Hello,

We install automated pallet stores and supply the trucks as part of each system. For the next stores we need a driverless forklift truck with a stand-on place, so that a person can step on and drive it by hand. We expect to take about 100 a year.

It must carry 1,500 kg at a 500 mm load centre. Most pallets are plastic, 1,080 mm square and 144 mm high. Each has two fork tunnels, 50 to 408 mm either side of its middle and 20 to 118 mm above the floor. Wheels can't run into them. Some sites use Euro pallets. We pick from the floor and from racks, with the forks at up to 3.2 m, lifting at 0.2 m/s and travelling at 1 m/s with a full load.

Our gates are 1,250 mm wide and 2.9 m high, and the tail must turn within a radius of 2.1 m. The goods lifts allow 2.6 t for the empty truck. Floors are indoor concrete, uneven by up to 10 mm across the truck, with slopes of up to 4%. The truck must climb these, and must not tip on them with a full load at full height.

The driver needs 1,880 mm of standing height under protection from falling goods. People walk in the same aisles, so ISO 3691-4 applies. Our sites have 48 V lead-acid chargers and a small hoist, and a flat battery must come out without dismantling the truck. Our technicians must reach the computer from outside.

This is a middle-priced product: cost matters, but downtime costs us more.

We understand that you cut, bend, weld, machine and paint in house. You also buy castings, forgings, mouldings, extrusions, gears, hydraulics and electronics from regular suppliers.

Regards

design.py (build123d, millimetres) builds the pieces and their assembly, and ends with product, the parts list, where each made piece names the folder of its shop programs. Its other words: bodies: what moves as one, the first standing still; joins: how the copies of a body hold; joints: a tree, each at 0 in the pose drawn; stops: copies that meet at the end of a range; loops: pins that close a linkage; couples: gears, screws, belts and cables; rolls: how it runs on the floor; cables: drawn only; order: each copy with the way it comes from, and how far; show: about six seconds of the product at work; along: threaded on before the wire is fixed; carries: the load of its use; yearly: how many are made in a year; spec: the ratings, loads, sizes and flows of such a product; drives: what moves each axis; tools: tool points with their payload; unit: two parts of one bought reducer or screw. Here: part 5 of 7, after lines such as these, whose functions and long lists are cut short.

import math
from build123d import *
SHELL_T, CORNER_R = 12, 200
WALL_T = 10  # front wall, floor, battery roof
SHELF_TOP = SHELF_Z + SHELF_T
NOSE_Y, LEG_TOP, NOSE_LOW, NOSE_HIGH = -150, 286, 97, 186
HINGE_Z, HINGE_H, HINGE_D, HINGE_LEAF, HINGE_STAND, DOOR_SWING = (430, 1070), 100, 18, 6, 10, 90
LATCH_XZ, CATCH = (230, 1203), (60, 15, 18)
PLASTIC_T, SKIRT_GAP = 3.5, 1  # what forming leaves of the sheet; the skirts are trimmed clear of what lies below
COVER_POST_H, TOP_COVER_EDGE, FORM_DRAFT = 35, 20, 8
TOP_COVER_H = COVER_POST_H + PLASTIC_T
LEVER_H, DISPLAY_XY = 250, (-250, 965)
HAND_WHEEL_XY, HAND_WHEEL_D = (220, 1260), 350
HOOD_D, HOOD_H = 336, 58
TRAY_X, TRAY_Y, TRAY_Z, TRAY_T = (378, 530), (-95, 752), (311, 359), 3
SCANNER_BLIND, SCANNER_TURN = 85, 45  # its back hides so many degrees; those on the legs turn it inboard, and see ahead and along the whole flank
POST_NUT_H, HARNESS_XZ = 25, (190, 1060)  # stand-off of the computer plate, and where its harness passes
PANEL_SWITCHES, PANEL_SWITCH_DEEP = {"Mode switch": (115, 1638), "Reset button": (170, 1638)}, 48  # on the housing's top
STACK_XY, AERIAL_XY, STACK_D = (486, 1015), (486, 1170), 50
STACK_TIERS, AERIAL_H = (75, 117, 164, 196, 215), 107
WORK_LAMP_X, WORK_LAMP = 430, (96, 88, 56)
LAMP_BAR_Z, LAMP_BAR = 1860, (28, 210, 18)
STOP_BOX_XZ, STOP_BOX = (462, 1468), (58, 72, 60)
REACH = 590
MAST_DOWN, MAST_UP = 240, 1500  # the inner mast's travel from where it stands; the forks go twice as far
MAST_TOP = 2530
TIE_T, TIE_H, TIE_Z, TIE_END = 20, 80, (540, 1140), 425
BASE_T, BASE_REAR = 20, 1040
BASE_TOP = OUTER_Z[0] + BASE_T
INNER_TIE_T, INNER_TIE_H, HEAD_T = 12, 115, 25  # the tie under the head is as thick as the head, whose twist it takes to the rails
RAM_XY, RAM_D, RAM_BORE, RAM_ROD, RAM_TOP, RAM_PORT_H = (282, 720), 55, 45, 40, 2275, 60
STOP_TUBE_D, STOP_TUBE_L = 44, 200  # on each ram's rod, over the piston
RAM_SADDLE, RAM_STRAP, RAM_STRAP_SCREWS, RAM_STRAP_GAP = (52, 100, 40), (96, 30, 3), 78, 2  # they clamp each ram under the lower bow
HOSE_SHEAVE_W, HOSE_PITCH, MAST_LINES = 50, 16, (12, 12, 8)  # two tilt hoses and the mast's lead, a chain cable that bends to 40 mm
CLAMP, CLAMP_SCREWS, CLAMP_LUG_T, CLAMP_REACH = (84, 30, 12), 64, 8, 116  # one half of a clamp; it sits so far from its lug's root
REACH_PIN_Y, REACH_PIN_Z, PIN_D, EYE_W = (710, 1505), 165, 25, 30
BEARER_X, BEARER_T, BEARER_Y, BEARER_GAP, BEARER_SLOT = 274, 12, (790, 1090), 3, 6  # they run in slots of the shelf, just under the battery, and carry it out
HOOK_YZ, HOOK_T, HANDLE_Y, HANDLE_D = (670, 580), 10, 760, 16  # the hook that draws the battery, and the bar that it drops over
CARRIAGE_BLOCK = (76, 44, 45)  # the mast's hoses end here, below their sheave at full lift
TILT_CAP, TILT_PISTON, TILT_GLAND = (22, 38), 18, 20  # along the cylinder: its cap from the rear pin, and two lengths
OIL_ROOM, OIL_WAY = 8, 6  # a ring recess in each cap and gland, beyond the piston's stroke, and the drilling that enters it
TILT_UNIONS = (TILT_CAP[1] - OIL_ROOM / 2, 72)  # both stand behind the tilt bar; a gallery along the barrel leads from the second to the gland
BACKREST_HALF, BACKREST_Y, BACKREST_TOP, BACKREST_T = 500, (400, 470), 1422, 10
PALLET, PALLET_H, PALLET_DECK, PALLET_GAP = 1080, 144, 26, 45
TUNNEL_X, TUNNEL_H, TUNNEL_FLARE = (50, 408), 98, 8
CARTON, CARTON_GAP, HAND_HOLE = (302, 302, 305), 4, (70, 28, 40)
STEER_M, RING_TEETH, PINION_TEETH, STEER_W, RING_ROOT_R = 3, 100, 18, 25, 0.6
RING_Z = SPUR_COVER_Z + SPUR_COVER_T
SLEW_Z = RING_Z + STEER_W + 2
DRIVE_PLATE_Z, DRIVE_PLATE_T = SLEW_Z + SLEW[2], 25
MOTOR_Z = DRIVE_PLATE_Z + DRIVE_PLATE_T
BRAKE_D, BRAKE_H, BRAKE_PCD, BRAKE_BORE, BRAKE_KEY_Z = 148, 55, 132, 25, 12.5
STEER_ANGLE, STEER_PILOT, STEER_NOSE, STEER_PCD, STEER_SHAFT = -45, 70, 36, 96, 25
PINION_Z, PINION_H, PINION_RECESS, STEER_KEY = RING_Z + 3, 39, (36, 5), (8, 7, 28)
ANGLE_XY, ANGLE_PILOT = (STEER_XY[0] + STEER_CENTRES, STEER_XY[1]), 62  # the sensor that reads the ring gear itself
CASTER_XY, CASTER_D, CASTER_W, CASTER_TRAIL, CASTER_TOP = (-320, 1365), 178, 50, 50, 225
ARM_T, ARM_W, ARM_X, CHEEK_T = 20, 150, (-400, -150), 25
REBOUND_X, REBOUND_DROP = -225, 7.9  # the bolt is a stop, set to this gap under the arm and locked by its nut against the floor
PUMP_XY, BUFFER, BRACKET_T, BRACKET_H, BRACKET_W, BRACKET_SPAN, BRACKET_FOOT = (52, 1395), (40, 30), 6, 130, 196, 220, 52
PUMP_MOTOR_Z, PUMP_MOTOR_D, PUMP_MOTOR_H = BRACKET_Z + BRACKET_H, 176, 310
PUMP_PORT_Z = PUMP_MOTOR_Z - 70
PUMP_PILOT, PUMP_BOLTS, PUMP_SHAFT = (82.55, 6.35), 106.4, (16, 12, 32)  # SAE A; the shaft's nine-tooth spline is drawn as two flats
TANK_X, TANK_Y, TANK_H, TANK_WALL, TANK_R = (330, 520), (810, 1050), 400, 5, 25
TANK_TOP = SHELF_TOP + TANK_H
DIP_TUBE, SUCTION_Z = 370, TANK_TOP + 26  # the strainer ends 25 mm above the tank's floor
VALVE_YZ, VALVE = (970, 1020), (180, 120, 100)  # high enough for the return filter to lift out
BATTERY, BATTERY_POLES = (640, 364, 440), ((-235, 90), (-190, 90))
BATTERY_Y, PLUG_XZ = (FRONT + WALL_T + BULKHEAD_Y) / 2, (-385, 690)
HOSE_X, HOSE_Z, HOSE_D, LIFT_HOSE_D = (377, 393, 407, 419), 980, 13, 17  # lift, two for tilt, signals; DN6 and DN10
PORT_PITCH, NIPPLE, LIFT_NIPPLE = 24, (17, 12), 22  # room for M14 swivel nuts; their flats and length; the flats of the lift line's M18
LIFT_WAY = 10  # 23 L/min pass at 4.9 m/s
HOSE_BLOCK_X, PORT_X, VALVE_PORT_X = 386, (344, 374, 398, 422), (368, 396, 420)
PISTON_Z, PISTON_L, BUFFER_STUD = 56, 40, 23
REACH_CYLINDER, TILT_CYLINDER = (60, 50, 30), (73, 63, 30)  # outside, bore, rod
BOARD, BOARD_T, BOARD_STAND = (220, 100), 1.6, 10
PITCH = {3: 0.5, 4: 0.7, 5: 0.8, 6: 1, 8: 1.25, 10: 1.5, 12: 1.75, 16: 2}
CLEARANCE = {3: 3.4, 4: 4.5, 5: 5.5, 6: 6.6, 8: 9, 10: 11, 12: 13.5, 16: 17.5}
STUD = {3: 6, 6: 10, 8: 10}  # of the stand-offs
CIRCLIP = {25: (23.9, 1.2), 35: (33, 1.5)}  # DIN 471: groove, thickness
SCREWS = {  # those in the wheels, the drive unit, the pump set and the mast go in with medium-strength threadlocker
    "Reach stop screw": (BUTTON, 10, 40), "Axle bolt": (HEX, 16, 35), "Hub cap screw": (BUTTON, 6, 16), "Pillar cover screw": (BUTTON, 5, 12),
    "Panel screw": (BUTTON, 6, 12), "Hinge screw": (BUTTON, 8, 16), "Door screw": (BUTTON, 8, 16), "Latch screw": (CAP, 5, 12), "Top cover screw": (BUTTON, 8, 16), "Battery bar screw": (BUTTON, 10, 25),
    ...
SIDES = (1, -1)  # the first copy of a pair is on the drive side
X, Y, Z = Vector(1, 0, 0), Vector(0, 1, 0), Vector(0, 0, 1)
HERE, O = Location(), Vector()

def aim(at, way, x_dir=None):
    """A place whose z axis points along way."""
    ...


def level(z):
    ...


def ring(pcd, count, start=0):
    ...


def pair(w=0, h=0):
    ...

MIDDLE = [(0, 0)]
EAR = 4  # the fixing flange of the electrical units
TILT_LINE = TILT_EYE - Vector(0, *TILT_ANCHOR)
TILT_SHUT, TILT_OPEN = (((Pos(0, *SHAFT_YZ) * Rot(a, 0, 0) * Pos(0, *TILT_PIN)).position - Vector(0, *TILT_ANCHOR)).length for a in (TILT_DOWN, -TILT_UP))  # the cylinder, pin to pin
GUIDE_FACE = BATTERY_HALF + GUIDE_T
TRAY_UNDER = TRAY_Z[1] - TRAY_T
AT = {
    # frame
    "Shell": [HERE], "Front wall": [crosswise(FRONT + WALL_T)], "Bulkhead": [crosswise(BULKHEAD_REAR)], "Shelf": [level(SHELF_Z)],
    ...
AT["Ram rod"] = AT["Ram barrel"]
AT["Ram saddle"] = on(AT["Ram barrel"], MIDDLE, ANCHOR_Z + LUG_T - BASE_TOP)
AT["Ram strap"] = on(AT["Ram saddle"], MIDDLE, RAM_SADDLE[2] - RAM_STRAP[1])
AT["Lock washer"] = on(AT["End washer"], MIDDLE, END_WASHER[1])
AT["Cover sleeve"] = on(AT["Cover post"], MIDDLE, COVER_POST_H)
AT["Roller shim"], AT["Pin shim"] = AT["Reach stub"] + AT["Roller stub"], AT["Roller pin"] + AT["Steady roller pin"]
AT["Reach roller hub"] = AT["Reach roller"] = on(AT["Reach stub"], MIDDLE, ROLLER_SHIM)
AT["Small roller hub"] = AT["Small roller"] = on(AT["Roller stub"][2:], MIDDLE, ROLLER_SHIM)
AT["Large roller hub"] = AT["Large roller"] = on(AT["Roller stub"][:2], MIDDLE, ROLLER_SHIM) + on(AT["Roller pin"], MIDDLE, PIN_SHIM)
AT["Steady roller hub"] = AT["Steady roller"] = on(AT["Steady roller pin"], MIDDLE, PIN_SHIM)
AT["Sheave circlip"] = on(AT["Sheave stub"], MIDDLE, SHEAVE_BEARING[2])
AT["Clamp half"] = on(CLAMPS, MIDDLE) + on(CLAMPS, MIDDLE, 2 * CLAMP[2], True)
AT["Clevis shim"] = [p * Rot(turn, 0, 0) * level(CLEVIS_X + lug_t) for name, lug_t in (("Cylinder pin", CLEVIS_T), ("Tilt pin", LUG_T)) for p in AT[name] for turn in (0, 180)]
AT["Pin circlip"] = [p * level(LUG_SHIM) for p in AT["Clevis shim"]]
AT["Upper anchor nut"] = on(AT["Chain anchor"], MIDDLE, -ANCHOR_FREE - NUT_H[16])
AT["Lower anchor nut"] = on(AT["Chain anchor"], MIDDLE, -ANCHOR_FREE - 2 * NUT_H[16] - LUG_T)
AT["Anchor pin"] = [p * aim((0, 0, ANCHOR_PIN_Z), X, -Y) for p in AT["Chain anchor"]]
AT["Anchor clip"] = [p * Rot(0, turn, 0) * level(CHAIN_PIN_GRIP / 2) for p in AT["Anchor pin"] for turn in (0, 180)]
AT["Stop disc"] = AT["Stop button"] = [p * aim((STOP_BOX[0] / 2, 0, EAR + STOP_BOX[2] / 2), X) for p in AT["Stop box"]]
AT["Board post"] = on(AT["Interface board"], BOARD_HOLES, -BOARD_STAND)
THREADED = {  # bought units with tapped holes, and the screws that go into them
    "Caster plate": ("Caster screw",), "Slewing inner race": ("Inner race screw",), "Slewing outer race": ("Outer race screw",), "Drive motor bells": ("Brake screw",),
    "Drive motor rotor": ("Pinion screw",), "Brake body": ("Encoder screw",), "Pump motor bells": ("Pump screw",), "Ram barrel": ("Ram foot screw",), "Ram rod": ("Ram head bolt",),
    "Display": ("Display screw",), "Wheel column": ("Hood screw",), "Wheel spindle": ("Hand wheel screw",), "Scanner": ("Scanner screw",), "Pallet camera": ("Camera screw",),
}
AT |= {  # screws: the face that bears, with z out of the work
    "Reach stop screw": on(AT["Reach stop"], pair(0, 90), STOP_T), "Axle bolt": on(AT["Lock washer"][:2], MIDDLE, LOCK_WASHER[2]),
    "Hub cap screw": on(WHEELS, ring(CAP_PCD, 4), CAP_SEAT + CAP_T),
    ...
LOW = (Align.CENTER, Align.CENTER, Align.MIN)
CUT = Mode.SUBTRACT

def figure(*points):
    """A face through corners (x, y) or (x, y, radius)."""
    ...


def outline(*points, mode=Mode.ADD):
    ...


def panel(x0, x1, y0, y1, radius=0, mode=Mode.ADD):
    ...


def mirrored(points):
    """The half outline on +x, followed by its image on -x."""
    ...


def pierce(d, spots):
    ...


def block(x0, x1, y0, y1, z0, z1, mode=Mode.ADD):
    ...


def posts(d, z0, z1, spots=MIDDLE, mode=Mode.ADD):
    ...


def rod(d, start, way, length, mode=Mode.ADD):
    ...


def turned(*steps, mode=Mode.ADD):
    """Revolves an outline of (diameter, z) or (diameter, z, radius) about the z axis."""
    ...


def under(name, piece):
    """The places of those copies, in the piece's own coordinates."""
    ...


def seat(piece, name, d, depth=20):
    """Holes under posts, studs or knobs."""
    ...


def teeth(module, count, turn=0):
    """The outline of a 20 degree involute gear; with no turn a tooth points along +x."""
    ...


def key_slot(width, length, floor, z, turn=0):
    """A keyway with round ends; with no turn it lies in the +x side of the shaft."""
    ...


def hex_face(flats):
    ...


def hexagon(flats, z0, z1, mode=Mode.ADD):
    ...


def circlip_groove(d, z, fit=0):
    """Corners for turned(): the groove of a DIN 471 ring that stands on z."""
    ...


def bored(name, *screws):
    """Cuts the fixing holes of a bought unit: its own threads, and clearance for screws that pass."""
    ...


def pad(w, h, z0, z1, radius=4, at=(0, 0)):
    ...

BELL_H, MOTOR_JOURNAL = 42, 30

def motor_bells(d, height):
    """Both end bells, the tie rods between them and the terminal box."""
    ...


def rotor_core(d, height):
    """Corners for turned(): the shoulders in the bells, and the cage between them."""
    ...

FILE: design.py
def make_brake_disc():
    with BuildPart() as disc:
        turned((BRAKE_BORE, 0), (42, 0), (42, 0.15), (110, 0.15), (110, 10.15), (42, 10.15), (42, 25), (BRAKE_BORE, 25))
        block(0, BRAKE_BORE / 2 + 3.3, -4, 4, 0, 25, CUT)
    return disc.part


def make_drive_encoder():
    with BuildPart() as encoder:
        pad(84, 20, 0, 2)
        posts(58, 0, 32)
        posts(10.2, 0, 18, mode=CUT)
        bored("Drive encoder", "Encoder screw")
    return encoder.part


def make_steering_motor():
    with BuildPart() as motor:
        pad(88, 88, 0, 12, 10)
        turned((0, -STEER_NOSE), (STEER_PILOT, -STEER_NOSE), (STEER_PILOT, 12), (76, 12), (76, 105), (80, 105), (80, 225), (66, 228), (66, 262), (0, 262))
        turned((0, -STEER_NOSE), (32.1, -STEER_NOSE), (32.1, 10), (42.1, 10), (42.1, 30.1), (0, 30.1), mode=CUT)
        bored("Steering motor", "Steering motor screw")
    return motor.part


def make_steering_motor_shaft():
    end, d = PINION_Z - MOTOR_Z, STEER_SHAFT
    with BuildPart() as shaft:
        turned((0, end), (d - 2, end), (d, end + 1), *circlip_groove(d, end + PINION_RECESS[1] - CIRCLIP[d][1] - 0.05), (d, end + PINION_H), (32, end + PINION_H), (32, 10.05), (42, 10.05), (42, 30.05), (0, 30.05))
        key_slot(STEER_KEY[0], STEER_KEY[2], d / 2 - 4, end + (PINION_H + PINION_RECESS[1]) / 2)
    return shaft.part


def make_angle_sensor():
    nose = RING_Z + STEER_W + 4 - MOTOR_Z
    with BuildPart() as sensor:
        pad(68, 96, 0, EAR, 12)
        turned((10.1, nose), (ANGLE_PILOT, nose), (ANGLE_PILOT, EAR), (58, EAR), (58, 52), (0, 52), (0, -9.95), (20.1, -9.95), (20.1, -20.05), (10.1, -20.05))
        bored("Angle sensor", "Angle sensor screw")
    return sensor.part


def make_angle_sensor_wheel():
    low = PINION_Z + 6 - MOTOR_Z
    with BuildPart() as wheel:
        extrude(level(low) * teeth(STEER_M, PINION_TEETH, 180 / PINION_TEETH), amount=12)
        turned((0, low), (10, low), (10, -20), (20, -20), (20, -10), (0, -10))
    return wheel.part


def make_pump_mount():
    with BuildPart() as mount:
        posts(BUFFER[0], 0, BUFFER[1])
        posts(8, -BUFFER_STUD, BUFFER[1] + BUFFER_STUD)
    return mount.part


def make_pump_motor_bells():
    with BuildPart() as bells:
        pad(PUMP_MOTOR_D, PUMP_MOTOR_D, 0, 12, 13)
        motor_bells(PUMP_MOTOR_D, PUMP_MOTOR_H)
        posts(PUMP_PILOT[0] + 0.05, 0, PUMP_PILOT[1] + 0.5, mode=CUT)  # the pump's pilot
        bored("Pump motor bells", "Pump motor screw", "Pump screw")
    return bells.part


def pump_spline(z0, z1, play=0, mode=Mode.ADD):
    d, flats, _ = PUMP_SHAFT
    with BuildSketch(Plane.XY.offset(z0)) as section:
        Circle((d + play) / 2)
        Rectangle(flats + play, 2 * d, mode=Mode.INTERSECT)
    extrude(section.sketch, amount=z1 - z0, mode=mode)


def make_pump_motor_rotor():
    with BuildPart() as rotor:
        turned((0, 8), (MOTOR_JOURNAL, 8), *rotor_core(PUMP_MOTOR_D, PUMP_MOTOR_H), (MOTOR_JOURNAL, PUMP_MOTOR_H - 2), (0, PUMP_MOTOR_H - 2))
        pump_spline(8, PUMP_SHAFT[2] + 2, 0.05, CUT)
    return rotor.part


def make_gear_pump():
    port = PUMP_PORT_Z - PUMP_MOTOR_Z
    with BuildPart() as pump:
        pad(130, 84, -14, 0, 40)
        pad(84, 84, -112, -14, 20)
        posts(PUMP_PILOT[0], 0, PUMP_PILOT[1])
        posts(PUMP_SHAFT[0] + 0.1, -45, PUMP_PILOT[1], mode=CUT)
        posts(36.1, -45.05, -19.95, mode=CUT)
        rod(34, (0, 0, port), -Y, 56)
        rod(26, (0, 0, port), X, 56)
        bored("Gear pump", "Pump screw")
    return pump.part


def make_gear_pump_shaft():
    with BuildPart() as shaft:
        posts(36, -45, -20)
        posts(PUMP_SHAFT[0], -20, 7)
        pump_spline(7, PUMP_SHAFT[2])
    return shaft.part


def make_tank_fitting(neck, inside, head, height):
    """A barb catches behind the tank's wall; the neck carries the fitting's own seal."""
    with BuildPart() as fitting:
        turned((0, -inside), (neck - 4, -inside), (neck - 2, -TANK_WALL - 5), (neck + 1, -TANK_WALL - 0.5), (neck + 1, -TANK_WALL), (neck, -TANK_WALL), (neck, 0),
               (head, 0), (head, height - 3), (head - 6, height), (0, height))
    return fitting.part


def make_suction_strainer():
    with BuildPart() as elbow:
        add(make_tank_fitting(24, DIP_TUBE, 34, 42))
        rod(22, (0, 0, SUCTION_Z - TANK_TOP), Y, 40)
    return elbow.part


def nipples(spots, way, flats=NIPPLE[0]):
    """Hose unions that stand out from those spots."""
    for spot in spots:
        extrude(aim(spot, way) * hex_face(flats), amount=NIPPLE[1])


def make_valve_block():
    w, h, deep = VALVE
    with BuildPart() as valve:
        pad(w, h + 50, 0, 8)
        pad(w, h, 8, deep)
        posts(36, deep, deep + 60, [(x, y) for x in (-58, 0, 58) for y in (-30, 30)])  # proportional solenoids
        lift, *tilt = [(-w / 2, HOSE_Z - VALVE_YZ[1], x - GUIDE_FACE) for x in VALVE_PORT_X]
        nipples([lift], -X, LIFT_NIPPLE)
        nipples(tilt, -X)
        rod(14, (0, h / 2, HOSE_BLOCK_X - GUIDE_FACE), -Y, 15, CUT)  # the pressure sensor's port, in the lift line
        bored("Valve block", "Valve screw")
    return valve.part


def make_pressure_sensor():
    with BuildPart() as sensor:
        turned((0, -12), (14, -12), (14, 0), (21, 0), (21, 48), (12, 50), (12, 62), (0, 62))
        hexagon(22, 0, 10)
    return sensor.part


def cylinder_eye(z, neck, d):
    """An eye on a cross pin at z, whose neck runs to the barrel or the rod."""
    rod(d, (-EYE_W / 2, 0, z), X, EYE_W)
    block(-EYE_W / 2, EYE_W / 2, -19, 19, z, neck)
    rod(PIN_D + 0.02, (-EYE_W / 2, 0, z), X, EYE_W, CUT)


def cylinder_barrel(size, cap, gland, end, unions):
    """From its pin: both faces of the cap, where the gland begins and ends, and the two hose unions. The piston stops on cap and gland, and so covers neither way in."""
    outside, bore, rod_d = size
    land, ways, gallery = (bore + rod_d) / 2, (cap[1] - OIL_ROOM / 2, gland + OIL_ROOM / 2), outside / 2 + 4
    with BuildPart() as barrel:
        turned((0, cap[0]), (outside, cap[0]), (outside, end), (rod_d + 0.1, end), (rod_d + 0.1, gland), (land, gland), (land, gland + OIL_ROOM), (bore, gland + OIL_ROOM),
               (bore, cap[1] - OIL_ROOM), (land, cap[1] - OIL_ROOM), (land, cap[1]), (0, cap[1]))
        cylinder_eye(0, cap[0], min(52, 2 * cap[0] + 8))
        for union, way in zip(unions, ways):
            rod(20, (bore / 2 + 1, 0, union), X, 16)
            if union == way:
                rod(OIL_WAY, (bore / 2 - 2, 0, way), X, 20, CUT)
            else:
                block(bore / 2 + 1, gallery + OIL_WAY, -OIL_WAY, OIL_WAY, union, way + OIL_WAY)
                rod(OIL_WAY, (gallery - 2, 0, union), X, 20, CUT)
                rod(OIL_WAY - 1, (gallery, 0, union), Z, way - union, CUT)
                rod(OIL_WAY, (bore / 2 - 2, 0, way), X, gallery + 5 - bore / 2, CUT)
    return barrel.part


def cylinder_rod(size, z, piston, length, eye_d):
    """The piston stands at z."""
    _, bore, rod_d = size
    with BuildPart() as piston_rod:
        turned((0, z), (bore - 0.1, z), (bore - 0.1, z + piston), (rod_d, z + piston), (rod_d, length - eye_d / 2 + 2), (0, length - eye_d / 2 + 2))
        cylinder_eye(length, length - eye_d / 2, eye_d)
    return piston_rod.part


REACH_GLAND = PISTON_Z + PISTON_L + REACH
REACH_PORTS = (PISTON_Z - OIL_ROOM / 2, REACH_GLAND + OIL_ROOM / 2)


def make_reach_cylinder_barrel():
    return cylinder_barrel(REACH_CYLINDER, (36, PISTON_Z), REACH_GLAND, REACH_GLAND + 44, REACH_PORTS)


def make_reach_cylinder_rod():
    return cylinder_rod(REACH_CYLINDER, PISTON_Z, PISTON_L, REACH_PIN_Y[1] - REACH_PIN_Y[0], 52)


def make_tilt_cylinder_barrel():
    gland = TILT_CAP[1] + TILT_PISTON + TILT_OPEN - TILT_SHUT
    return cylinder_barrel(TILT_CYLINDER, TILT_CAP, gland, gland + TILT_GLAND, TILT_UNIONS)


def make_tilt_cylinder_rod():
    return cylinder_rod(TILT_CYLINDER, TILT_CAP[1] + TILT_LINE.length - TILT_SHUT, TILT_PISTON, TILT_LINE.length, 46)


RAM_GLAND = RAM_TOP - BASE_TOP - 80
RAM_PISTON = RAM_GLAND - MAST_UP - STOP_TUBE_L - PISTON_L


def make_ram_barrel():
    top, home = RAM_TOP - BASE_TOP, RAM_PISTON - MAST_DOWN
    with BuildPart() as barrel:
        turned((0, 0), (RAM_D, 0), (RAM_D, top), (RAM_ROD + 0.1, top), (RAM_ROD + 0.1, RAM_GLAND), (RAM_BORE, RAM_GLAND), (RAM_BORE, home), (RAM_BORE - 8, home), (RAM_BORE - 8, 40), (0, 40))
        rod(LIFT_WAY, (0, 0, RAM_PORT_H), -X, RAM_D, CUT)
        bored("Ram barrel", "Ram foot screw")
    return barrel.part


def make_ram_rod():
    """The rod is solid. Its stop tube ends the stroke on the gland, and keeps piston and gland far enough apart to guide it at full lift."""
    top, z = MAST_TOP - BASE_TOP, RAM_PISTON
    with BuildPart() as ram:
        turned((0, z), (RAM_BORE - 0.1, z), (RAM_BORE - 0.1, z + PISTON_L), (RAM_ROD, z + PISTON_L), (RAM_ROD, top), (0, top))
        posts(STOP_TUBE_D, z + PISTON_L, z + PISTON_L + STOP_TUBE_L)
        bored("Ram rod", "Ram head bolt")
    return ram.part


def make_ram_strap():
    long, wide, thick = RAM_STRAP
    with BuildPart() as strap:
        with BuildSketch():
            Circle(RAM_D / 2 + thick)
            panel(0, thick, -long / 2, long / 2)
            panel(-RAM_D, 0, -long, long, mode=CUT)
            pierce(RAM_D, MIDDLE)
        extrude(amount=wide)
        bored("Ram strap", "Ram strap screw")
    return strap.part


def make_hose_block():
    with BuildPart() as clamp:
        left, right = PORT_X[0] - LIFT_NIPPLE / 2 - 3, PORT_X[-1] + PORT_PITCH / 2
        pad(right - left, TIE_H - 4, 0, 45, at=(HOSE_BLOCK_X - (left + right) / 2, 0))
        for s in SIDES:
            lift, *others = [(HOSE_BLOCK_X - x, s * (TIE_H / 2 - 2), 20) for x in PORT_X]
            nipples([lift], s * Y, LIFT_NIPPLE)
            nipples(others, s * Y)
        for x, d in zip(PORT_X, (LIFT_WAY, OIL_WAY, OIL_WAY, 9)):  # three ways for oil; the mast's lead runs through the fourth
            rod(d, (HOSE_BLOCK_X - x, -TIE_H, 20), Y, 2 * TIE_H, CUT)
        bored("Hose block", "Hose block screw")
    return clamp.part


def make_clamp_half():
    long, wide, thick = CLAMP
    with BuildPart() as half:  # its rubber lining is drawn as the screws squeeze it onto the lines
        pad(long, wide, 0, thick)
        for k, d in enumerate(MAST_LINES):
            rod(d, ((k - 1) * HOSE_PITCH, -wide, thick), Y, 2 * wide, CUT)
        posts(CLEARANCE[6], 0, thick, pair(CLAMP_SCREWS), CUT)
    return half.part


def make_carriage_block():
    w, deep, h = CARRIAGE_BLOCK
    with BuildPart() as bulkhead:
        pad(w + 32, deep, 0, 10)
        pad(w, deep, 10, h)
        nipples([(k * PORT_PITCH, 0, h) for k in (-1, 0, 1)], Z)
        bored("Carriage block", "Carriage block screw")
    return bulkhead.part


def make_battery_case():
    w, deep, h = BATTERY
    with BuildPart() as case:
        pad(w, deep, 0, h, 6)
        extrude(Plane.YZ * figure((deep / 2 - 20, 0), (deep / 2, 0), (deep / 2, BEARER_GAP + 0.5)), amount=w / 2, both=True, mode=CUT)  # leads it back onto the shelf
        y, z = HANDLE_Y - BATTERY_Y, HOOK_YZ[1] - SHELF_TOP
        for s in SIDES:
            block(s * 60, s * 70, y - 14, 2 - deep / 2, z - 18, z + 18)
        rod(HANDLE_D, (-60, y, z), X, 120)
        block(4 - w / 2, w / 2 - 4, 4 - deep / 2, deep / 2 - 4, 4, h, CUT)
        rod(24, (-w / 2, 0, h - 22), X, w, CUT)  # lifting holes
    return case.part


def make_battery_cells():
    w, deep, h = BATTERY
    with BuildPart() as cells:
        block(4 - w / 2, w / 2 - 4, 4 - deep / 2, deep / 2 - 4, 4, h - 40)
        posts(30, h - 40, h - 18, [((i - 2.5) * (w - 8) / 6, (j - 1.5) * (deep - 8) / 4) for i in range(6) for j in range(4)])  # vent plugs
        posts(20, h - 40, h - 10, BATTERY_POLES)
    return cells.part


def make_panel_knob():
    with BuildPart() as knob:
        turned((0, -16), (8, -16), (8, 0), (18, 0), (18, 12), (40, 14), (40, 23), (34, 26), (0, 26))
        posts(11, 10, 26, ring(45, 7), CUT)
    return knob.part


def make_hinge_leaf():
    r, back, face = HINGE_D / 2, -HINGE_STAND, HINGE_LEAF - HINGE_STAND
    with BuildPart() as leaf:
        block(-40, -r - 0.2, back, face, 0, HINGE_H)
        for z in (0, 0.7 * HINGE_H):
            posts(HINGE_D, z, z + 0.3 * HINGE_H)
            block(-r - 1, -2, back, 0, z, z + 0.3 * HINGE_H)
        for z in (0, 0.88 * HINGE_H):  # the stops
            block(-r, -face, 0, 36, z, z + 0.12 * HINGE_H)
        posts(10, 0, HINGE_H)
        bored("Hinge leaf", "Hinge screw")
    return leaf.part


def make_door_leaf():
    r, back, face, z0, z1 = HINGE_D / 2, -HINGE_STAND, HINGE_LEAF - HINGE_STAND, 0.3 * HINGE_H + 0.05, 0.7 * HINGE_H - 0.05
    with BuildPart() as leaf:
        block(r + 1.2, 44, back, face, 0, HINGE_H)
        posts(HINGE_D, z0, z1)
        block(2, r + 2, back, face, z0, z1)
        posts(10.1, z0, z1, mode=CUT)
        bored("Door leaf", "Door screw")
    return leaf.part


def make_door_latch():
    with BuildPart() as latch:
        pad(56, 28, 0, EAR)
        pad(30, 28, EAR, CATCH[1])
        posts(16.1, 0, CATCH[1], mode=CUT)
        posts(22.1, 4.95, 10.05, mode=CUT)
        bored("Door latch", "Latch screw")
    return latch.part


def make_latch_cam():
    with BuildPart() as cam:
        turned((0, -SHELL_T - 2), (16, -SHELL_T - 2), (16, 5), (22, 5), (22, 10), (16, 10), (16, CATCH[1] + 5), (0, CATCH[1] + 5))
        pad(20, 44, CATCH[1] + 0.05, CATCH[1] + 5, 6, (0, 12))
        hexagon(8, -SHELL_T - 2, -SHELL_T + 6, CUT)
    return cam.part


def make_lever_base():
    with BuildPart() as base:
        pad(44, 90, 0, EAR)
        pad(44, 58, EAR, 66)
        posts(10, 40, 66, mode=CUT)
        bored("Lever base", "Lever screw")
    return base.part


def make_lever():
    with BuildPart() as lever:
        turned((0, 40), (10, 40), (10, LEVER_H - 45), (18, LEVER_H - 43), (23, LEVER_H, 6), (0, LEVER_H))
    return lever.part


def make_display():
    with BuildPart() as display:
        with BuildSketch(Plane.YZ):
            outline((-35, 0), (35, 0), (35, 18, 4), (-35, 44, 6))
        extrude(amount=55, both=True)
        bored("Display", "Display screw")
    return display.part


COLUMN_TOP = TOP_COVER_H + HOOD_H - PLASTIC_T


def make_wheel_column():
    with BuildPart() as column:
        turned((0, 0), (84, 0), (84, 6), (44, 6), (44, COLUMN_TOP), (16.1, COLUMN_TOP), (16.1, 40), (24.1, 40), (24.1, 20), (0, 20))
        bored("Wheel column", "Column screw", "Hood screw")
    return column.part


def make_wheel_spindle():
    top = TOP_COVER_H + HOOD_H + 4 + 17
    with BuildPart() as spindle:
        turned((0, 20.05), (24, 20.05), (24, 39.95), (16, 39.95), (16, top), (0, top))
        block(6, 8, -8, 8, top - 17, top, CUT)
        bored("Wheel spindle", "Hand wheel screw")
    return spindle.part


def make_hand_wheel():
    d = HAND_WHEEL_D
    with BuildPart() as wheel:
        turned((d - 48, 4, 8), (d, 4, 8), (d, 22, 8), (d - 48, 22, 8))
        posts(48, 0, 22)
        for turn in (90, 210, 330):
            extrude(Rot(0, 0, turn) * level(8) * figure((0, -20), (d / 2 - 12, -13), (d / 2 - 12, 13), (0, 20)), amount=10)
        posts(16, 0, 17, mode=CUT)
        block(6, 9, -8, 8, 0, 17)
        bored("Hand wheel", "Hand wheel screw")
    return wheel.part


def make_pedal():
    with BuildPart() as pedal:
        pad(100, 150, 0, 6, 8)
        with BuildSketch(Plane.YZ):
            outline((-52, 6), (52, 6), (52, 16, 4), (-52, 34, 6))
        extrude(amount=45, both=True)
        bored("Pedal", "Pedal screw")
    return pedal.part


def make_scanner():
    with BuildPart() as scanner:
        pad(80, 80, -42, 0, 20)
        turned((0, -66), (66, -66), (78, -42), (0, -42))  # the window
        with BuildSketch(Plane.XY.offset(-66)):  # its back
            outline((0, 0), *mirrored([(27, 27 / math.tan(math.radians(SCANNER_BLIND / 2))), (20, 40)]))
        extrude(amount=24)
        bored("Scanner", "Scanner screw")
    return scanner.part


def make_conduit_gland():
    with BuildPart() as gland:
        pad(54, 30, 0, EAR, 10)
        posts(26, EAR, 22)
        rod(21, (0, 0, 11), -Y, 26)
        bored("Conduit gland", "Gland screw")
    return gland.part


def make_stop_box():
    w, h, deep = STOP_BOX
    with BuildPart() as box:
        pad(w + 20, h + 32, 0, EAR, at=(10, 0))
        pad(w, h, EAR, EAR + deep, 3)
        block(2 - w / 2, w / 2 - 2, 2 - h / 2, h / 2 - 2, EAR, EAR + deep - 2, CUT)
        seat("Stop box", "Stop button", 22, 3)
        bored("Stop box", "Stop box screw")
    return box.part


def make_stop_button():
    with BuildPart() as button:
        turned((0, -38), (22, -38), (22, 1.5), (30, 1.5), (30, 10), (22, 12), (22, 20), (40, 20), (40, 30, 6), (0, 33))
    return button.part


def make_mode_switch():
    with BuildPart() as switch:
        turned((0, -PANEL_SWITCH_DEEP), (22, -PANEL_SWITCH_DEEP), (22, 0), (30, 0), (30, 12), (24, 16), (0, 16))
        extrude(Plane.XZ * figure((-4, 16), (4, 16), (11, 26, 4), (11, 42, 8), (-11, 42, 8), (-11, 26, 4)), amount=1.5, both=True)  # its key
    return switch.part


def make_reset_button():
    with BuildPart() as button:
        turned((0, -PANEL_SWITCH_DEEP), (22, -PANEL_SWITCH_DEEP), (22, 0), (30, 0), (30, 11, 1.5), (24, 11), (24, 9.5), (0, 9.5))
    return button.part


def make_washer(outside, bore, thick):
    with BuildPart() as washer:
        Cylinder(outside / 2, thick, align=LOW)
        Hole(bore / 2)
    return washer.part


def make_stack_lamp_base():
    with BuildPart() as base:
        turned((0, 0), (70, 0), (70, EAR), (STACK_D, EAR), (STACK_D, STACK_TIERS[0]), (0, STACK_TIERS[0]))
        bored("Stack lamp base", "Stack lamp screw")
    return base.part


def make_stack_lamp_tier(k):
    z0, z1 = STACK_TIERS[k : k + 2]
    with BuildPart() as tier:
        turned((0, z0), (STACK_D, z0), (STACK_D, z1 - 1.5), (STACK_D - 3, z1), (0, z1))
    return tier.part


def make_aerial():
    with BuildPart() as aerial:
        turned((0, -10), (6, -10), (6, 0), (16, 0), (16, 18), (10, 22), (8, AERIAL_H, 3), (0, AERIAL_H))
    return aerial.part


def lamp_face(inset=0):
    w, h, _ = WORK_LAMP
    return Plane.XZ.offset(30) * figure(*[(a * (w / 2 - inset), -EAR - h / 2 + b * (h / 2 - inset), 16 - inset) for a, b in ((-1, -1), (1, -1), (1, 1), (-1, 1))])


def make_work_lamp_case():
    with BuildPart() as case:
        extrude(lamp_face(), amount=-WORK_LAMP[2])
        pad(56, 64, -EAR, 0, at=(0, 20))
        bored("Work lamp case", "Work lamp screw")
    return case.part


def make_work_lamp_lens():
    with BuildPart() as lens:
        extrude(lamp_face(4), amount=4, taper=20)
    return lens.part


def make_lamp_bar():
    w, length, h = LAMP_BAR
    with BuildPart() as bar:
        pad(w, length, 0, 6)
        with BuildSketch(Plane.XZ):
            outline((-w / 2, 6), (w / 2, 6), (w / 2, h, 8), (-w / 2, h, 8))
        extrude(amount=length / 2 - 18, both=True)
        bored("Lamp bar", "Lamp bar screw")
    return bar.part


def make_pallet_camera():
    with BuildPart() as camera:
        pad(40, 62, 0, 46)
        rod(24, (0, 0, 23), -X, 22)
        bored("Pallet camera", "Camera screw")
    return camera.part


# ================================================================ the load
def make_pallet():
    with BuildPart() as pallet:
        pad(PALLET, PALLET, -PALLET_H, 0, 20)
        with BuildSketch(Plane.XZ):
            for s in SIDES:
                panel(s * TUNNEL_X[0], s * TUNNEL_X[1], -PALLET_DECK - TUNNEL_H, -PALLET_DECK, 10)
        extrude(amount=PALLET / 2, both=True, mode=CUT)
        for turn in (0, 180):  # the mouths flare
            with BuildSketch(Rot(0, 0, turn) * Plane.XZ.offset(PALLET / 2)):
                for s in SIDES:
                    panel(s * (TUNNEL_X[0] - TUNNEL_FLARE), s * (TUNNEL_X[1] + TUNNEL_FLARE), -PALLET_DECK - TUNNEL_H - TUNNEL_FLARE, TUNNEL_FLARE - PALLET_DECK, 16)
            extrude(amount=-4 * TUNNEL_FLARE, taper=16, mode=CUT)
        with BuildSketch(Plane.XY.offset(-PALLET_H / 2)):  # the seam between its two halves
            Rectangle(PALLET + 10, PALLET + 10)
            RectangleRounded(PALLET - 3, PALLET - 3, 18.5, mode=CUT)
        extrude(amount=1, both=True, mode=CUT)
    return pallet.part


def make_carton():
    w, deep, h = CARTON
    with BuildPart() as carton:
        Box(w, deep, h, align=LOW)
        offset(amount=-4, mode=CUT)
        with BuildSketch(Plane.YZ):
            with Locations((0, h - HAND_HOLE[2])):
                SlotOverall(*HAND_HOLE[:2])
        extrude(amount=w / 2, both=True, mode=CUT)
    return carton.part


# ================================================================ parts list
def names(text):
    return [name.strip() for name in text.split(",")]


def every(text):
    """All copies of those pieces; a name with a number is that one copy."""
    return [copy for name in names(text) for copy in ([f"{name}-{k + 1}" for k in range(len(AT[name]))] if name in AT else [name])]


def place_of(copy):
    name, number = copy.rsplit("-", 1)
    return AT[name][int(number) - 1]


def xyz(vector):
    return [round(value, 3) + 0 for value in vector]


def axis_of(place):
    return Plane(place).z_dir


WHITE, RED, BLACK, DARK = "#e4e4e0 paint", "#c4202a paint", "#1e1f22 paint", "#303236 paint"
S235, S355, C45, GEAR_STEEL = "mild steel S235", "structural steel S355", "steel C45", "case-hardening steel 16MnCr5"
MADE = [  # material, finish, pieces
    (S235, WHITE, "Shell, Front wall, Bulkhead, Shelf, Battery guide, Bay wall, Floor, Pump shelf, Battery roof, Door catch, Deck, Left leg skin, Right leg skin, "
                  "Reach stop, Tail lug, Tail rib, Front panel, Rear door, Battery bar, Load hub, Hub cap"),
    (S355, WHITE, "Leg plate, Stub axle"), (S235, RED, "Pillar cover"),
    (S235, DARK, "Left tray, Right tray, Housing wrap, Left housing side, Right housing side, Post rib, Lamp plate"),
    (S355, DARK, "Guard foot, Left post, Right post, Guard beam, Guard cheek, Guard hoop, Roof bar"),
    (S235, BLACK, "Caster arm, Battery bearer, Hook lug, Battery hook, Pump bracket, Drive hub, Reach base, Foot tie, Mast tie, Ram saddle, Hose lug, Anchor lug, Hose keeper, Hose guard, Backrest hoop, Backrest base, Backrest rail, Backrest bar"),
    (S355, BLACK, "Drive plate, Rocker cheek, Arm boss, Reach rail, Reach side, Rod lug, Reach stub, Outer rail, Roller cheek, Mast bow, Anchor plate, Anchor web, "
                  "Left inner rail, Right inner rail, Rail wing, Inner tie, Head tie, Mast head, Sheave lug, Roller stub, Sheave stub, Hose stub, "
                  "Roller plate, Carriage head, Carriage tie, Anchor bar, Shaft lug, Barrel lug, Tilt bar, Tilt arm, Tilt rib, Tilt lug"),
    (S235, "zinc steel", "Tank strap, Computer plate, End washer, Pinion washer"), (S235, "steel", "Wheel spacer, Lay sleeve, Centring ring"),
    (C45, "steel", "Arm pin, Fork shaft, Wheel flange, Ring gear"), (C45, "blackened steel", "Roller pin, Steady roller pin, Chain sheave"),
    ("alloy steel 42CrMo4", "steel", "Wheel shaft, Cylinder pin, Tilt pin"), ("alloy steel 42CrMo4", "blackened steel", "Chain anchor"),
    (GEAR_STEEL, "steel", "Spur wheel, Motor pinion, Steering pinion"), ("cast iron", BLACK, "Gear case, Case lid, Spur case, Spur cover"),
    ("aluminium 6061-T6", "aluminium", "Cooling plate"), ("acetal (POM)", "black plastic", "Liner, Hose sheave"), ("ABS", "#303236 plastic", "Top cover"), ("ABS", "#141416 plastic", "Wheel hood"),
    ("HDPE", "white plastic", "Tank"), ("rubber", "black rubber", "Floor mat"), ("foam", "black foam", "Hip pad"), ("FR4", "green", "Interface board"),
]
STEEL, CASING, RUBBER = ("steel", "steel"), ("plastic and aluminium", "#18181a plastic"), ("rubber", "black rubber")
MOTOR = ("aluminium, steel and copper", "#4a4d52 paint")
BOUGHT = [  # what is ordered, material and finish, its pieces with their grams
    ("press-on polyurethane tyre 254 x 100 x 210", ("polyurethane on a steel band", "#7d7f6c plastic"), {"Load tyre": 3900}),
    ("press-on polyurethane tyre 330 x 140 x 250", ("polyurethane on a steel band", "#7d7f6c plastic"), {"Drive tyre": 9500}),
    ("ball bearing 6208-2RS, 40 x 80 x 18", STEEL, {"Wheel bearing inner": 120, "Wheel bearing outer": 250}),
    ("angular contact ball bearing 3207-2RS, 35 x 72 x 27", STEEL, {"Sheave bearing inner": 150, "Sheave bearing outer": 300}),
    ("taper roller bearing 30208, 40 x 80 x 19.75", STEEL, {"Large cup": 139, "Large cone": 281}),
    ("taper roller bearing 30206, 30 x 62 x 17.25", STEEL, {"Small cup": 80, "Small cone": 150}),
    ("taper roller bearing 30205, 25 x 52 x 16.25", STEEL, {"Lay cup": 50, "Lay cone": 100}),
    ("shim ring 25 x 35 x 1, steel, DIN 988", STEEL, {"Lay shim": 4}), ("shim ring 30 x 42 x 1, steel, DIN 988", STEEL, {"Shaft shim": 5}),
    ("shim ring 63 x 80 x 1, steel, DIN 988", STEEL, {"Crown shim": 15}), ("shim ring 42 x 52 x 1, steel, DIN 988", STEEL, {"Cup shim": 6}),
    ("pack of shim rings 35 x 45, 0.5 and 1 thick, 2 in all, steel, DIN 988", STEEL, {"Roller shim": 10}), ("pack of shim and support rings 35 x 45, 9 in all, steel, DIN 988", STEEL, {"Pin shim": 44}),
    ("pack of shim and support rings 35 x 45, 4.5 in all, steel, DIN 988", STEEL, {"Arm shim": 22}),
    ("pack of shim rings 25 x 35, 0.5 and 1 thick, 2 in all, steel, DIN 988", STEEL, {"Clevis shim": 7}), ("pack of shim rings 40 x 50, 0.5 and 1 thick, 2 in all, steel, DIN 988", STEEL, {"Fork shaft shim": 11}),
    ("mast roller bearing 35 x 89.5 x 34, with cylindrical rollers", STEEL, {"Reach roller hub": 340, "Reach roller": 1020}),
    ("forged shaft-mounted fork 100 x 40 x 1070, ISO 2330, 1000 kg at 500 mm, eye 40, with hook, spring latch and a 24 V photoelectric sensor in its tip", ("steel", RED), {"Fork": 45000, "Fork latch": 70, "Tip sensor": 8}),
    ("mast roller bearing 35 x 89.5 x 23", STEEL, {"Small roller hub": 220, "Small roller": 680}),
    ("mast roller bearing 35 x 109.5 x 23", STEEL, {"Large roller hub": 220, "Large roller": 1230}),
    ("mast roller bearing 35 x 71.5 x 23", STEEL, {"Steady roller hub": 220, "Steady roller": 280}),
    ("four-point ball slewing bearing 115 x 240 x 28, sealed, with a 190 centring spigot", STEEL, {"Slewing inner race": 3000, "Slewing outer race": 3900}),
    ("rotary shaft seal 40 x 62 x 7, type A, nbr", RUBBER, {"Shaft seal": 27}), ("bonded seal M10, 10.7 x 16 x 1.5, nitrile, 400 bar", STEEL, {"Plug seal ring": 0.9, "Plug seal lip": 0.1}),
    ("spherical washer and large conical seat for M12, hardened, DIN 6319 C 13 and G 14.2", ("steel", "blackened steel"), {"Rebound washer": 8, "Rebound seat": 39}),
    ("wedge-locking washer pair M16, 17 x 25.4 x 3.4", STEEL, {"Lock washer": 7}), ("flanged steel sleeve 8.4 x 11 x 3.5, flange 18 x 1.2", STEEL, {"Cover sleeve": 3}),
    ("anchor pin for leaf chain BL534, 5.95 x 35, hardened, grooved for two clips", STEEL, {"Anchor pin": 7}),
    ("wrapped composite bush 35 x 39 x 30", STEEL, {"Arm bush": 52}), ("wrapped composite bush 40 x 44 x 20", STEEL, {"Fork bush": 40}),
    ("shaft circlip DIN 471 25 x 1.2, groove 23.9 x 1.3", ("spring steel", "blackened steel"), {"Pinion circlip": 2, "Pin circlip": 2, "Lay circlip": 2}),
    ("shaft circlip DIN 471 35 x 1.5, groove 33 x 1.6", ("spring steel", "blackened steel"), {"Arm circlip": 4, "Sheave circlip": 4}),

    ("parallel key DIN6885 A 12 x 8 x 50, steel 42CrMo4", STEEL, {"Crown key": 36}), ("parallel key DIN6885 A 8 x 7 x 40, steel C45", STEEL, {"Spur key": 17}),
    ("parallel key DIN6885 A 8 x 7 x 20, steel C45", STEEL, {"Brake key": 8}), ("parallel key DIN6885 A 6 x 6 x 20, steel C45", STEEL, {"Motor key": 5}),
    ("parallel key DIN6885 A 8 x 7 x 28, steel C45", STEEL, {"Steering key": 11}),
    ("slotted spring pin ISO 8752 8 x 60, heavy duty", ("spring steel", "blackened steel"), {"Shaft pin": 13}),
    ("male-female hexagon standoff M8 x 35 + 10, steel", STEEL, {"Cover post": 36}), ("male-female hexagon standoff M6 x 70 + 10, steel", STEEL, {"Tray post": 47}),
    ("hexagon standoff M8 x 25, female-female, steel", STEEL, {"Plate post": 19}), ("brass board spacer M3 x 10, male-female", ("brass", "brass"), {"Board post": 2}),
    ("twin-wheel swivel castor 178 x 50, 1200 kg", ("steel and polyurethane", "#4a4d52 paint"), {"Caster plate": 1900, "Caster fork": 3900, "Caster wheel": 3200}),
    ("spiral bevel reducer set 7:40, module 3.8", STEEL, {"Crown wheel": 2100, "Bevel pinion": 750}),
    ("AC traction motor 48 V 4.3 kW 1800 rpm", MOTOR, {"Drive motor bells": 7000, "Drive motor stator": 23000, "Drive motor rotor": 14000}),
    ("spring-applied brake 32 N m, 24 V 40 W, bore 25", STEEL, {"Brake body": 4900, "Brake disc": 400}),
    ("hollow-shaft safety encoder 58 mm, 1024 pulses, 24 V 1 W", CASING, {"Drive encoder": 250}),
    ("servo motor 48 V 750 W with multi-turn absolute encoder and 30:1 planetary gearbox, 25 mm shaft in taper roller bearings", MOTOR, {"Steering motor": 5900, "Steering motor shaft": 520}),
    ("multi-turn absolute safety encoder with measuring pinion, module 3, 18 teeth, 24 V 1 W", CASING, {"Angle sensor": 480, "Angle sensor wheel": 70}),
    ("pressure transducer 250 bar, M14 x 1.5, CAN, 24 V 1 W", STEEL, {"Pressure sensor": 110}),
    ("heavy steel hinge 100 x 84 with a stop at 90 degrees", ("steel", WHITE), {"Hinge leaf": 340, "Door leaf": 230}), ("quarter-turn cam latch with detent, hexagon drive", STEEL, {"Door latch": 80, "Latch cam": 85}),
    ("AC pump motor 48 V 8.6 kW S3, 2200 rpm", MOTOR, {"Pump motor bells": 6000, "Pump motor stator": 19000, "Pump motor rotor": 11000}),
    ("gear pump 11 cm3, 210 bar, SAE A flange", ("aluminium", "aluminium"), {"Gear pump": 3120, "Gear pump shaft": 280}),
    ("rubber buffer mount 40 x 30 M8, two studs 23 mm", ("steel plates bonded to a damping core", "#18181a plastic"), {"Pump mount": 93}),
    ("snap-in filler breather 30 mm with nitrile seal", CASING, {"Filler cap": 60}), ("snap-in tank-top return filter 36 mm, 10 micron, with nitrile seal", CASING, {"Return filter": 400}),
    ("snap-in tank-top suction elbow 24 mm with 370 mm dip tube, strainer and nitrile seal", CASING, {"Suction strainer": 180}),
    ("proportional valve block 30 L/min, 3 sections with load-holding valves that shut without current, relief 140 bar, coils 24 V 20 W", STEEL, {"Valve block": 14000}),
    ("hydraulic cylinder 50/30 x 590, double-acting", ("steel", BLACK), {"Reach cylinder barrel": 5900, "Reach cylinder rod": 4600}),
    ("short hydraulic cylinder 63/30 x 48, double-acting, both unions at the cap end", ("steel", BLACK), {"Tilt cylinder barrel": 2000, "Tilt cylinder rod": 1200}),
    ("hydraulic lift cylinder 45/40 x 1740, single-acting, with 200 mm stop tube and hose-burst valve", ("steel", BLACK), {"Ram barrel": 14200, "Ram rod": 21000}),
    ("two-hole saddle strap 30 x 3 for a 55 mm tube", ("steel", BLACK), {"Ram strap": 90}),
    ("four-way hose bulkhead block, one way DN10", CASING, {"Hose block": 1020}), ("three-way hose bulkhead block", CASING, {"Carriage block": 480}),
    ("three-way hose clamp 12, 12 and 8 mm, in two rubber-lined halves", CASING, {"Clamp half": 32}),
    ("lead-acid traction battery 48 V 210 Ah in its steel tray with handle", ("lead, acid and steel", "#4a4d52 paint"), {"Battery case": 34000, "Battery cells": 266000}),
    ("fuse block 58 V, three ways, 50 A, 20 A and 10 A", CASING, {"Fuse block": 250}), ("distribution box 24 V with CAN, six ways with blade fuses: 10 A, 7.5 A and four of 3 A", CASING, {"Fuse box": 320}),
    ("battery plug and socket 320 A", CASING, {"Battery plug": 600}), ("main fuse 355 A in its holder", CASING, {"Main fuse": 220}),
    ("insulated stud terminal M10, 400 A", CASING, {"Minus post": 130}), ("electric horn 24 V 24 W", CASING, {"Horn": 160}),
    ("line contactor 48 V 400 A with mirror contact, coil 24 V", CASING, {"Contactor": 1100}), ("isolated DC converter 48 V to 24 V 500 W, fused, with remote on/off", CASING, {"Converter": 1500}),
    ("AC motor inverter 48 V 350 A, CAN, with safe torque off, and precharge from its key input", CASING, {"Inverter": 2800}),
    ("servo driver 48 V 50 A, CAN, with safe torque off, and precharge from its key input", CASING, {"Steering driver": 800}),
    ("fanless industrial computer 24 V 90 W", CASING, {"Computer": 4500}), ("safety controller 24 V 10 W", CASING, {"Safety controller": 600}), ("wireless router 24 V 8 W", CASING, {"Router": 350}),
    ("two-channel safety draw-wire sensor 1250 mm with wire-break detection, PL d, 24 V 1 W", CASING, {"Reach sensor": 450}),
    ("two-channel safety draw-wire sensor 2000 mm with a 2 m wire extension and wire-break detection, PL d, 24 V 1 W", CASING, {"Lift sensor": 550}),
    ("photoelectric pallet switch with background suppression, 20 to 100 mm, 24 V 1 W", CASING, {"Load sensor": 60}), ("inclinometer, CAN, 24 V 1 W", CASING, {"Tilt sensor": 80}),
    ("safety laser scanner 275 degrees, 24 V 4 W", CASING, {"Scanner": 450}), ("3D pallet camera 24 V 5 W", ("aluminium", "#3f86c4 paint"), {"Pallet camera": 220}),
    ("rubber grommet for a 50 mm hole", RUBBER, {"Harness grommet": 11}), ("rubber grommet for a 50 mm hole, 12 mm wall", RUBBER, {"Door grommet": 21}),
    ("rubber grommet for a 12 mm hole", RUBBER, {"Lead grommet": 1}),
    ("rubber grommet for a 24 mm hole, 12 mm wall", RUBBER, {"Pedal grommet": 8}), ("rubber grommet for a 30 mm hole, 10 mm wall", RUBBER, {"Console grommet": 12}),
    ("rubber edge trim for a 12 mm wall, 0.64 m, joined to a ring", RUBBER, {"Slot grommet": 55}),
    ("flanged conduit elbow 18 mm", CASING, {"Conduit gland": 30}), ("seven-lobe hand knob 40 with M8 x 16 stud", CASING, {"Panel knob": 30}),
    ("single-axis lever with Hall sensor, 24 V 0.5 W", CASING, {"Lever base": 220, "Lever": 70}), ("truck display 24 V 3 W with key switch", CASING, {"Display": 300}),
    ("steering sensor with friction brake, 24 V 1 W", CASING, {"Wheel column": 700, "Wheel spindle": 190}), ("hand wheel 350", CASING, {"Hand wheel": 900}),
    ("presence pedal switch 24 V", RUBBER, {"Pedal": 600}),
    ("stop button, 40 mm mushroom, 22 mm hole, latching, 2 NC 24 V 6 A", CASING, {"Rear stop button": 50, "Rear stop disc": 5, "Rear stop nut": 3}),
    ("key selector switch, 22 mm hole, two positions, 1 NO and 1 NC 24 V", CASING, {"Mode switch": 67, "Mode switch nut": 3}),
    ("flush push button, 22 mm hole, momentary, 1 NO 24 V", CASING, {"Reset button": 45, "Reset button nut": 3}),
    ("stop station, 40 mm mushroom, latching, 2 NC 24 V 6 A", CASING, {"Stop box": 130, "Stop disc": 5, "Stop button": 50}),
    ("LED stack lamp 50 mm with buzzer, 24 V 6 W", ("PC", "white plastic"), {"Stack lamp base": 120, "Stack lamp green": 45, "Stack lamp amber": 45, "Stack lamp red": 40, "Stack lamp cap": 15}),
    ("stud aerial 2.4 and 5 GHz", CASING, {"Aerial": 25}), ("LED work lamp 24 V 18 W", CASING, {"Work lamp case": 480, "Work lamp lens": 30}), ("LED signal bar 24 V 3 W", ("PC", "white plastic"), {"Lamp bar": 90}),
    ("plastic pallet 1080 x 1080 x 144", ("PP", "#9c8078 plastic"), {"Pallet": 20000}), ("carton 302 x 302 x 305", ("card", "#b8935c card"), {"Carton": 450}),
]
STANDARD = {"Rebound nut": "ISO4032 M12", "Pump mount nut": "ISO7040 M8", "Upper anchor nut": "ISO4032 M16", "Lower anchor nut": "ISO4032 M16", "Case dowel": "ISO2338 6x20",
            "Lid ring": "ORING 164x2.5", "Anchor clip": "DIN6799 5", "Motor bearing inner": "BEARING 6205", "Motor bearing outer": "BEARING 6205",
            **{name: f"{kind} M{d}x{length}" for name, (kind, d, length) in SCREWS.items()}}
COLOURS = {"Ram rod": "chrome", "Reach cylinder rod": "chrome", "Tilt cylinder rod": "chrome", "Stop disc": "#e8c420 plastic", "Rear stop disc": "#e8c420 plastic", "Stop button": "#d8281e plastic",
           "Rear stop button": "#d8281e plastic", "Stack lamp green": "#1c9a50 plastic", "Stack lamp amber": "#f4b414 plastic", "Stack lamp red": "#c01c20 plastic", "Work lamp lens": "#fff4dc plastic", "Tip sensor": "black plastic",
           "Hub cap screw": WHITE, "Reach stop screw": WHITE, "Pillar cover screw": RED, "Panel screw": WHITE,
           **{name: "blackened steel" for name in names("Tray screw, Scanner screw, Top cover screw, Guard bolt, Housing screw, Roller pin screw, Liner screw, Ram head bolt, "
                                                        "Hose guard screw, Clamp screw, Keeper screw, Hook screw, Rear scanner screw, Camera screw, Stop box screw")}}


def thread(male, d, start, end):
    return {"male": male, "d": d, "pitch": PITCH.get(d, 1.5), "from": xyz(start), "to": xyz(end)}


def tapped(name):
    """The threads of a bought unit, where its screws go in."""
    return [thread(False, SCREWS[screw][1], (p * level(-GRIP[screw])).position, (p * level(-SCREWS[screw][2] - 2)).position)
            for screw in THREADED[name] for p in under(screw, name)[: len(AT[screw]) // len(AT[name]) if name != "Scanner" else 2]]


GRIP = {"Caster screw": ARM_T, "Inner race screw": SLEW_Z - RING_Z, "Outer race screw": DRIVE_PLATE_T, "Brake screw": BRAKE_H, "Pinion screw": 3.5, "Encoder screw": 2, "Pump screw": 14, "Ram foot screw": BASE_T,
        "Ram head bolt": HEAD_T, "Display screw": PLASTIC_T, "Hood screw": PLASTIC_T, "Hand wheel screw": 5, "Scanner screw": TRAY_T, "Camera screw": BACKREST_T}
STANDOFFS = {"Cover post": (8, COVER_POST_H), "Tray post": (6, TRAY_UNDER - LEG_TOP), "Board post": (3, BOARD_STAND)}
THREADS = {
    **{name: tapped(name) for name in THREADED},
    **{name: [thread(True, d, O, -STUD[d] * Z), thread(False, d, h * Z, (h - 2 * d) * Z)] for name, (d, h) in STANDOFFS.items()},
    "Pump mount": [thread(True, 8, O, -BUFFER_STUD * Z), thread(True, 8, BUFFER[1] * Z, (BUFFER[1] + BUFFER_STUD) * Z)], "Panel knob": [thread(True, 8, O, -16 * Z)],
    "Floor": [thread(False, 12, Vector(REBOUND_X, CASTER_XY[1], 0), Vector(REBOUND_X, CASTER_XY[1], WALL_T))],
    "Pressure sensor": [thread(True, 14, O, -12 * Z)], "Valve block": [thread(False, 14, *[(p * level(z)).position for p in under("Pressure sensor", "Valve block") for z in (0, -14)])],
    "Plate post": [thread(False, 8, O, POST_NUT_H * Z)], "Aerial": [thread(True, 6, O, -10 * Z)],
    **{name: [thread(True, 22, O, -20 * Z)] for name in ("Rear stop button", *PANEL_SWITCHES)}, **{name: [thread(False, 22, O, 6 * Z)] for name in ("Rear stop nut", "Mode switch nut", "Reset button nut")},
}
PIECES = {name: {"folder": name.lower().replace(" ", "_"), "material": material, "finish": finish} for material, finish, text in MADE for name in names(text)}
PIECES |= {name: {"bought": order, "material": material, "finish": finish, "grams": grams} for order, (material, finish), parts in BOUGHT for name, grams in parts.items()}
PIECES |= {name: {"bought": order} for name, order in STANDARD.items()}
PIECES["Plug seal lip"] |= {"material": "rubber", "finish": "black rubber"}
for key, table in (("finish", COLOURS), ("threads", THREADS), ("prop", dict.fromkeys(("Pallet", "Carton"), True)),
                   ("flexible", dict.fromkeys(names("Arm circlip, Pin circlip, Lay circlip, Pinion circlip, Sheave circlip, Anchor clip"), True))):
    for name, value in table.items():
        PIECES[name][key] = value


# ================================================================ what moves as one, and what holds it together
def share(text, k, of):
    """The k-th of so many equal shares of each piece's copies."""
    return [copy for name in names(text) for copy in every(name)[k * len(AT[name]) // of : (k + 1) * len(AT[name]) // of]]


ROLLERS = {  # each roller, and the body that carries its hub
    **dict.fromkeys(every("Reach roller") + every("Large roller")[2:] + every("Steady roller"), "reach carriage"),
    **dict.fromkeys(every("Large roller")[:2], "inner mast"), **dict.fromkeys(every("Small roller"), "fork carriage"),
}


def hubs(body):
    return [roller.replace("-", " hub-") for roller, carrier in ROLLERS.items() if carrier == body]


BODIES = {
    "frame": every("Shell"),
    **{f"load wheel {k + 1}": share("Load hub, Load tyre, Hub cap, Hub cap screw, Wheel bearing outer", k, 2) for k in (0, 1)},
